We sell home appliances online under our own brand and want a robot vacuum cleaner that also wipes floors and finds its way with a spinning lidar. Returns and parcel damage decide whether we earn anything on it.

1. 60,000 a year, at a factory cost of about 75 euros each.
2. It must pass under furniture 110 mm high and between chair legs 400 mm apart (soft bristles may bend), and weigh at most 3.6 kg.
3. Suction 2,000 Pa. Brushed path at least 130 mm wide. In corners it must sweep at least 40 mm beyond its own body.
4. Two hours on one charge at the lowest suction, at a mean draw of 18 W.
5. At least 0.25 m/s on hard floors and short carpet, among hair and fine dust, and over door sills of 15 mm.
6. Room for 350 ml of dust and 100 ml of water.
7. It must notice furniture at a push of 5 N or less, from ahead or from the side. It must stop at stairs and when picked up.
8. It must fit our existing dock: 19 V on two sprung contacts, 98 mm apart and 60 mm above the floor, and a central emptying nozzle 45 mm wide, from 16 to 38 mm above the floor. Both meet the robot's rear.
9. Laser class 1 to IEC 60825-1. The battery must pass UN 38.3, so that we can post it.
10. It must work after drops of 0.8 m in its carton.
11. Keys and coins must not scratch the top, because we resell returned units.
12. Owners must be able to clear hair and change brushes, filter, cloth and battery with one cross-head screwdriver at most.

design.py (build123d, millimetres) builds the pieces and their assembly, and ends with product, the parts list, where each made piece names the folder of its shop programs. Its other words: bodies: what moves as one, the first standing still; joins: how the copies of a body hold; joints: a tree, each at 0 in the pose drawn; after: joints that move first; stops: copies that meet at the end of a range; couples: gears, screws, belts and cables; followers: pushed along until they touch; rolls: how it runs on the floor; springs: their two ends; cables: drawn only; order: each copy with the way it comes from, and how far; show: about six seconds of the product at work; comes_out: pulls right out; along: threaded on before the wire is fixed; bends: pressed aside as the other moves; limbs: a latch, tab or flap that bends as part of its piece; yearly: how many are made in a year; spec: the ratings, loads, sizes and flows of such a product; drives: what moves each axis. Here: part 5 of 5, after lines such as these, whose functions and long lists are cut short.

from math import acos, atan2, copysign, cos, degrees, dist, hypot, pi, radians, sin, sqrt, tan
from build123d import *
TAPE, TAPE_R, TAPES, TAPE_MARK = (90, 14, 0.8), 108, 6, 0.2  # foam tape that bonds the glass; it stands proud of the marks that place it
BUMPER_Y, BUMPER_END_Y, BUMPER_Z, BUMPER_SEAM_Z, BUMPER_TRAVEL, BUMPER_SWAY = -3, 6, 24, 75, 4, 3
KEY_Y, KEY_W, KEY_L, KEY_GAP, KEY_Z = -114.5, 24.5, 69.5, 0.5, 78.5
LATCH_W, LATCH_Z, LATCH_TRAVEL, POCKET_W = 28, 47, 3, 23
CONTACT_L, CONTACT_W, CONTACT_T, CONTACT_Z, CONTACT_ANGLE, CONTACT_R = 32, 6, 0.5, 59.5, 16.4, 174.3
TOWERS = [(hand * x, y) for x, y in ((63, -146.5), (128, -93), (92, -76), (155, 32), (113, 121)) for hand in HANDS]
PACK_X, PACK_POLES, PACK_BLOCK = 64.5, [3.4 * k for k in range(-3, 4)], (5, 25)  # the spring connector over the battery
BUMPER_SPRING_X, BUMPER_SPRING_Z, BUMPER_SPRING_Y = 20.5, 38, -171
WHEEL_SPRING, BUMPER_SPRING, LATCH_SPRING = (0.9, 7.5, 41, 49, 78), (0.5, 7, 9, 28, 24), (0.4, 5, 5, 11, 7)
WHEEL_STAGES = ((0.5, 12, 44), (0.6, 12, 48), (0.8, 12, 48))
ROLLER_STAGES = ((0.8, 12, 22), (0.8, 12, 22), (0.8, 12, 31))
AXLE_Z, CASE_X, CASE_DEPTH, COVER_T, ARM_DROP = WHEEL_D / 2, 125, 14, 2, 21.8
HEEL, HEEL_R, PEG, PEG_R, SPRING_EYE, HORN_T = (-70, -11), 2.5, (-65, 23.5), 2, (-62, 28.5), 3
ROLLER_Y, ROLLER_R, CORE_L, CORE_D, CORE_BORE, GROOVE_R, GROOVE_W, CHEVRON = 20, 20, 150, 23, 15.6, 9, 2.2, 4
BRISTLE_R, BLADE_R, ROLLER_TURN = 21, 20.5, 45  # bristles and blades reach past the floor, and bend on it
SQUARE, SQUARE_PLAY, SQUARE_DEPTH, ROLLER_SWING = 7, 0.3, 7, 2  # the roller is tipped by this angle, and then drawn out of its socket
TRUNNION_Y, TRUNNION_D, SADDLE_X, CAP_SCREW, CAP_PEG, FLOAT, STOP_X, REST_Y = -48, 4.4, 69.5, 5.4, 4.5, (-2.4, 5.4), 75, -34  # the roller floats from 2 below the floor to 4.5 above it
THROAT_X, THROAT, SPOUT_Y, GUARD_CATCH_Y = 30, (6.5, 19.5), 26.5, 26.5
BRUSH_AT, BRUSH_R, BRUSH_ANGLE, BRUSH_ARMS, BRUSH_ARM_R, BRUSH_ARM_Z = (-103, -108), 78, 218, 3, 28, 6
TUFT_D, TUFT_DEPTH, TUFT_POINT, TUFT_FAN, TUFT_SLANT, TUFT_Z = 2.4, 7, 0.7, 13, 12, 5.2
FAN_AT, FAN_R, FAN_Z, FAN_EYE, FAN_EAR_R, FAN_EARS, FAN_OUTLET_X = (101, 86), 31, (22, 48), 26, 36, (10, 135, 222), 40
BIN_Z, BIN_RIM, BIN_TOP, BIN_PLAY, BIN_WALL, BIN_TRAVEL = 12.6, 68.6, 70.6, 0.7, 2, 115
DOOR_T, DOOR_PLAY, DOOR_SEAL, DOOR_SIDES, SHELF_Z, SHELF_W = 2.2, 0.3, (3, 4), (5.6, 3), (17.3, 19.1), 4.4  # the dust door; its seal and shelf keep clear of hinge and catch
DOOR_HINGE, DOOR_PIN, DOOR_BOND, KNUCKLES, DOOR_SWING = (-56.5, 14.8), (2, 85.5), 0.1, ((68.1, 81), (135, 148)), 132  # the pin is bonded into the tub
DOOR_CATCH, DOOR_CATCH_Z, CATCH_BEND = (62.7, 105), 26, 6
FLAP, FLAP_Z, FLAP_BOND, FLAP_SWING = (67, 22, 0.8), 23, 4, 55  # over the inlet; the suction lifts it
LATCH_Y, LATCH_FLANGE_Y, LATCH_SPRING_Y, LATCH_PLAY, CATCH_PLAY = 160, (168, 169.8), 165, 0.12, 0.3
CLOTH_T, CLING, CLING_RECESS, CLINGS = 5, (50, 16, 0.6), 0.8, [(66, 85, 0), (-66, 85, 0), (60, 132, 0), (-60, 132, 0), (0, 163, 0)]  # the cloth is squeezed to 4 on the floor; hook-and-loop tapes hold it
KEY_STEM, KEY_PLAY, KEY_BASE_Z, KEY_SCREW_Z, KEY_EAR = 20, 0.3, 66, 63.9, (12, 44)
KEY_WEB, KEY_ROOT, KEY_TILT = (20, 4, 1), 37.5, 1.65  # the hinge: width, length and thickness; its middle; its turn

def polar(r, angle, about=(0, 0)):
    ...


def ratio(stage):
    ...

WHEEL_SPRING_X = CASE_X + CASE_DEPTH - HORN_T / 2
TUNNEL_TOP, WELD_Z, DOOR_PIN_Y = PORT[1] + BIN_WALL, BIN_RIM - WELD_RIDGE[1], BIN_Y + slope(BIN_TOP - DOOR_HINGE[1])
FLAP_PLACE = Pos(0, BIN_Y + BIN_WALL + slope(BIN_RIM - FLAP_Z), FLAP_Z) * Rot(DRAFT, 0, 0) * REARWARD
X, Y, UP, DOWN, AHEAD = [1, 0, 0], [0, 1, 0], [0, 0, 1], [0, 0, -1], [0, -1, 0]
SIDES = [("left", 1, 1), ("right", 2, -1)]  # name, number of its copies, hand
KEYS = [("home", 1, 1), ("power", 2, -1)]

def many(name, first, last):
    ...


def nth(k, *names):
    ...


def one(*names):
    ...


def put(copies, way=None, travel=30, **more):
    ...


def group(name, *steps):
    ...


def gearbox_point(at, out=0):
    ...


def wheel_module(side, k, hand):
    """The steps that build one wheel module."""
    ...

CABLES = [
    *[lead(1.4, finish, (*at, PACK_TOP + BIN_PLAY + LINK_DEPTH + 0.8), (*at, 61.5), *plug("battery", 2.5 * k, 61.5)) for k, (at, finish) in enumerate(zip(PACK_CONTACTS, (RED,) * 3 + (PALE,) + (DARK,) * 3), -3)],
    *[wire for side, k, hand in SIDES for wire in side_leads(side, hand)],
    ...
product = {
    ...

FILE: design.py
    "limbs": [{"name": f"{name} key", "of": f"Key-{k}", "box": [[-20, 0, 60], [20, KEY_ROOT, 80]], "at": [0, KEY_Y + way * KEY_ROOT, KEY_BASE_Z + KEY_WEB[2] / 2], "axis": [way, 0, 0],
               "range": [0, KEY_TILT]} for name, k, way in KEYS] + [
        {"name": "door catch", "of": "Dust door-1", "box": [[DOOR_CATCH[0] - 2, DOOR_CATCH[1] - 6, BIN_Z + DOOR_T + 0.5], [DOOR_CATCH[0] + 3, DOOR_CATCH[1] + 6, DOOR_CATCH_Z + 8]],
         "at": [DOOR_CATCH[0] + 1, DOOR_CATCH[1], BIN_Z + DOOR_T + 0.5], "axis": Y, "range": [0, CATCH_BEND]},
        {"name": "inlet flap", "of": "Inlet flap-1", "box": [[-FLAP[0], -1, -1], [FLAP[0], FLAP[1] - FLAP_BOND, 2]], "at": list((FLAP_PLACE * Pos(0, FLAP[1] - FLAP_BOND, FLAP[2] / 2)).position),
         "axis": X, "range": [0, FLAP_SWING]}],
    "stops": [
        *[{"joint": f"{side} arm", "at": at, "between": [f"{side.capitalize()} wheel case-1", other]} for side, k, hand in SIDES for at, other in ((0, f"{side.capitalize()} wheel carrier-1"), (ARM_DROP, "Chassis-1"))],
        *[{"joint": "roller float", "at": at, "between": one("Roller housing", other)} for at, other in zip(FLOAT, ("Chassis", "Top shell"))],
        *[{"joint": "bumper", "at": at, "between": one("Bumper strip", "Chassis")} for at in (0, BUMPER_TRAVEL)],
        {"joint": "latch", "at": 0, "between": one("Bin latch", "Bin top")}, {"joint": "latch", "at": LATCH_TRAVEL, "between": one("Bin latch", "Bin tub")},
        {"joint": "dust door", "at": DOOR_SWING, "between": one("Dust door", "Bin tub")},
    ],
    "couples": [
        *[couple for side, k, hand in SIDES for couple in (
            {"follows": f"{side} second gear", "drive": f"{side} wheel", "ratio": -ratio(WHEEL_STAGES[2]), "between": nth(k, "Second gear", "Axle gear")},
            {"follows": f"{side} first gear", "drive": f"{side} second gear", "ratio": -ratio(WHEEL_STAGES[1]), "between": nth(k, "First gear", "Second gear")},
            {"follows": f"{side} rotor", "drive": f"{side} first gear", "ratio": -ratio(WHEEL_STAGES[0]), "between": nth(k, "Wheel pinion", "First gear")})],
        {"follows": "roller second gear", "drive": "roller", "ratio": -ratio(ROLLER_STAGES[2]), "between": ["Roller gear-2", "Socket gear-1"]},
        {"follows": "roller first gear", "drive": "roller second gear", "ratio": -ratio(ROLLER_STAGES[1]), "between": ["Roller gear-1", "Roller gear-2"]},
        {"follows": "roller rotor", "drive": "roller first gear", "ratio": -ratio(ROLLER_STAGES[0]), "between": ["Roller pinion-1", "Roller gear-1"]},
        {"follows": "lidar rotor", "drive": "lidar", "between": one("Lidar pulley", "Lidar turntable"), "belt": "Lidar belt-1"},
    ],
    "followers": [follower for side, k, hand in SIDES for follower in (
        {"joint": f"{side} lift lever", "between": [f"Lift switch lever-{k}", f"{side.capitalize()} wheel case-1"], "toward": -1},
        {"joint": f"{side} bumper lever", "between": [f"Bumper switch lever-{k}", "Bumper-1"], "toward": -1})]
    + [{"joint": f"{name} button", "between": [f"Key switch button-{k}", f"{name} key"], "toward": -1} for name, k, way in KEYS],
    "springs": [
        *[{"copy": f"Wheel spring-{k}", "from": [f"{side} arm", [hand * WHEEL_SPRING_X, SPRING_EYE[0], AXLE_Z + SPRING_EYE[1]]],
           "to": ["frame", [hand * WHEEL_SPRING_X, SPRING_EYE[0] + WHEEL_SPRING[4], AXLE_Z + SPRING_EYE[1]]]} for side, k, hand in SIDES],
        *[{"copy": f"Bumper spring-{k}", "from": ["bumper", [hand * BUMPER_SPRING_X, BUMPER_SPRING_Y, BUMPER_SPRING_Z]],
           "to": ["frame", [hand * BUMPER_SPRING_X, BUMPER_SPRING_Y + BUMPER_SPRING[4], BUMPER_SPRING_Z]]} for side, k, hand in SIDES],
        {"copy": "Latch spring-1", "from": ["bin", [0, LATCH_SPRING_Y, TUNNEL_TOP]], "to": ["latch", [0, LATCH_SPRING_Y, LATCH_Z]]},
    ],
    "bends": [[tuft, wheel] for tuft in many("Bristle tuft", 1, BRUSH_ARMS) for wheel in nth(2, "Tyre", "Wheel hub")]
    + [one("Throat boot", "Roller housing")],  # the boot's cuff is bonded to the spout with silicone adhesive and moves with it, while its folds give
    "rolls": {"along": AHEAD, "wheels": [["left wheel", "Tyre-1"], ["right wheel", "Tyre-2"], ["caster wheel", "Caster wheel-1"]]},
    "drives": [
        *[{"joint": f"{side} wheel", "by": nth(k, "Wheel motor", "Wheel motor shaft"), "rated": 0.22, "peak": 1.0, "speed": 505} for side, k, hand in SIDES],
        {"joint": "roller", "by": one("Roller motor", "Roller motor shaft"), "rated": 0.055, "peak": 0.3, "speed": 6000},
        {"joint": "side brush", "by": one("Side brush gearmotor", "Side brush shaft"), "rated": 0.04, "peak": 0.15, "speed": 1080},
        {"joint": "fan", "by": one("Fan", "Fan impeller"), "rated": 0.01, "peak": 0.02, "speed": 108000},
        {"joint": "lidar", "by": one("Lidar motor", "Lidar motor shaft"), "rated": 0.003, "peak": 0.015, "speed": 1800},
    ],
    "cables": CABLES,
    "order": [
        *[step for side in SIDES for step in wheel_module(*side)],
        group("caster wheel", put(one("Caster wheel")), put(one("Caster pin"), X)),
        group("caster", put(one("Caster fork")), put(one("Caster stem"), DOWN, 40), put(["@caster wheel"], DOWN)),
        group("idle end", put(one("Idle block")), put(one("Idle bush"), X)),
        group("idle plug", put(one("Idle plug")), put(one("Idle pin"), X), put(["@idle end"], [-1, 0, 0])),
        group("roller", put(one("Roller core")), *[put([copy], [0, *polar(1, 90 + ROLLER_TURN + 90 * k)]) for k, copy in enumerate(("Bristle row-1", "Roller blade-1", "Bristle row-2", "Roller blade-2"))],
              put(one("Drive plug"), X), put(["@idle plug"], [-1, 0, 0])),
        group("roller drive", put(one("Roller gear case")), put(one("Socket bush") + many("Gear pin", 5, 6), X), put(one("Roller motor", "Roller motor shaft"), [-1, 0, 0]), put(many("Motor screw", 5, 6), X),
              put(one("Roller pinion"), X), put(["Roller gear-1"], X), put(["Roller gear-2"], X), put(one("Socket gear"), X), put(one("Roller gear cover"), X), put(many("Case screw", 9, 11), X)),
        group("guard", put(one("Roller guard")), put(one("Guard lip"), DOWN)),
        group("roller module", put(one("Roller housing")), put(["@roller drive"], X, 60), put(many("Case screw", 12, 13), X),
              put(["@roller"], path=[[-8.2, 0, -0.29], [0, 0, -50]], turn={"at": gearbox_point((0, SQUARE), 1), "axis": AHEAD, "angle": ROLLER_SWING}), put(["@guard"], DOWN)),

        group("duct", put(one("Fan duct")), put(one("Fan seal"), DOWN), put(one("Duct seal"), [-1, 0, 0])),
        group("main board", put(one("Main board")), *[put(nth(k, "Key switch", "Key switch button"), UP) for k in (1, 2)]),
        group("lidar head", put(one("Lidar turntable")), put(one("Laser range finder"), UP), put(many("Range finder screw", 1, 2), DOWN), put(one("Lidar hood"), UP), put(many("Hood screw", 1, 2), DOWN),
              put(one("Lidar bearing outer ring", "Lidar bearing inner ring"), DOWN)),
        group("lidar", put(one("Lidar base")), put(one("Lidar motor", "Lidar motor shaft"), DOWN), put(many("Lidar motor screw", 1, 2), UP), put(one("Lidar pulley"), UP), put(["@lidar head"], UP),
              put(one("Lidar link board"), DOWN), put(one("Lidar belt"), in_place="wound")),  # the endless belt is stretched over both pulleys by hand
        group("top", put(one("Top shell")), put(["@lidar"], DOWN, 50), put(many("Lidar screw", 1, 4), DOWN), put(one("Turret cover"), UP), put(many("Turret screw", 1, 3), UP),
              put(many("Key", 1, 2), DOWN), put(many("Key screw", 1, 4), DOWN), put(one("Light guide"), DOWN)),
        group("bumper", put(one("Bumper")), put(one("Front window"), Y)),
        group("side brush", put(one("Side brush hub")), *[put([f"Bristle tuft-{k + 1}"], [*polar(1, BRUSH_ANGLE + 360 * k / BRUSH_ARMS), -tan(radians(TUFT_SLANT))]) for k in range(BRUSH_ARMS)]),
        group("lid", put(one("Filter lid")), put(one("Lid O-ring"), DOWN)),
        group("door", put(one("Dust door")), put(one("Door seal"), UP)),
        group("bin", put(one("Bin tub")), *[put([f"Charging contact-{k}"], [*polar(1, 90 - hand * CONTACT_ANGLE), 0]) for side, k, hand in SIDES], put(one("Port flap"), Y), put(one("Inlet flap"), path=[[0, 5, 0], [0, 0, 50]]),
              put(one("Water pump", "Latch spring"), UP, 60), put(one("Bin pad block") + many("Contact pad", 1, 4), UP), put(one("Bin latch", "Hose grommet"), UP), put(one("Bin top"), UP, 40),
              put(one("Filler plug", "Filter grid"), UP, 40), put(one("Filter foam"), UP, 40), put(one("Pleated filter", "Filter band"), UP, 40), put(["@lid"], UP),
              put(["@door"], DOWN), put(one("Door pin"), AHEAD, 90)),
        group("mop", put(one("Mop plate")), *[put(nth(k + 1, "Hook tape", "Loop tape"), DOWN) for k in range(len(CLINGS))], put(one("Mop cloth"), DOWN)),
        put(one("Chassis")), put(["@caster"], DOWN, 50), put(one("Caster clip"), [-1, 0, 0], 8), put(many("Counterweight", 1, 2), UP, 60), put(many("Weight screw", 1, 2), DOWN),
        put(one("Loudspeaker basket", "Loudspeaker cone", "Loudspeaker gasket", "Loudspeaker terminals"), UP, 60), put(many("Cliff sensor", 1, 4), UP, 60),
        put(many("Sensor screw", 1, 4), UP), put(one("Wall sensor"), UP), put(["Sensor screw-5"], UP),
        put(one("Side brush gearmotor", "Side brush shaft"), UP, 70), put(many("Gearmotor screw", 1, 2), UP),
        put(["@roller module"], UP, 80), put(one("Pivot cap"), path=[[0, 0, 2], [-42, 0, 0], [0, 0, 50]]), put(nth(2, "Pivot cap"), UP, 50), put(many("Pivot screw", 1, 2), UP),
        put(["@left module"], UP, 80), put(["@right module"], UP, 80), put(many("Carrier screw", 1, 6), UP),
        put(one("Fan", "Fan impeller"), UP, 70), put(many("Fan screw", 1, 3), UP), put(["@duct"], UP), put(many("Duct screw", 1, 2), UP), put(one("Silencer foam"), UP, 70),
        put(one("Bin connector") + many("Contact pin", 1, 4), UP), put(one("Battery connector") + many("Battery pin", 1, len(PACK_POLES)), UP, 40), put(one("Throat boot"), Y), put(one("Inlet seal"), Y),
        *[put(nth(k, "Bumper switch", "Bumper switch lever", "Bumper switch terminals"), UP) for k in (1, 2)], put(many("Switch screw", 1, 2), UP), put(many("Bumper spring", 1, 2), UP),
        put(["@main board"], UP), put(one("Front sensor board"), UP), put(one("Sensor shroud"), UP), put(many("Board screw", 1, 8), UP),
        put(["@bin"], Y, 120), put(["@top"], UP, 80), put(many("Shell screw", 1, len(TOWERS)), DOWN, 70),
        put(["@bumper"], AHEAD, 200), put(one("Bumper strip"), DOWN), put(many("Bumper screw", 1, 6), DOWN), put(many("Glass tape", 1, TAPES), UP), put(one("Glass top"), UP), put(one("Turret cap"), UP),
        put(one("Battery pad"), DOWN), put(one("Battery") + many("Battery terminal", 1, len(PACK_POLES)), DOWN), put(one("Battery cover"), DOWN), put(many("Battery screw", 1, 2), DOWN),
        put(["@side brush"], DOWN), put(one("Brush screw"), DOWN), put(["@mop"], DOWN),
    ],
    "show": [
        {"move": {"power key": KEY_TILT}, "seconds": 0.2},
        {"move": {"power key": 0, "lidar": 360, "fan": 720, "side brush": 240, "roller": 360}, "seconds": 1, "steady": True},
        {"move": {"roll": 400, "lidar": 1260, "fan": 2520, "side brush": 840, "roller": 1260}, "seconds": 2.5, "steady": True},
        {"move": {"bumper": BUMPER_TRAVEL, "roller float": FLOAT[1], "lidar": 1440}, "seconds": 0.5},
        {"move": {"roll": 250, "bumper": 0, "roller float": 0, "lidar": 1800, "side brush": 1080}, "seconds": 1},
        {"move": {"latch": LATCH_TRAVEL}, "seconds": 0.3},
        {"move": {"bin": 100}, "seconds": 1},
    ],
    "spec": {"grams": 3200, "size": [351, 354, 97], "volts": 14.4, "watts": 18, "run_hours": 2,
             "flows": [{"of": "air", "bar": 0.02, "in": [0, ROLLER_Y + SPOUT_Y, ROLLER_R + sum(THROAT) / 2], "out": [FAN_AT[0] + FAN_OUTLET_X - 3, FAN_AT[1] - 20, sum(FAN_Z) / 2],
                        "open": {"inlet flap": FLAP_SWING}}]},
}
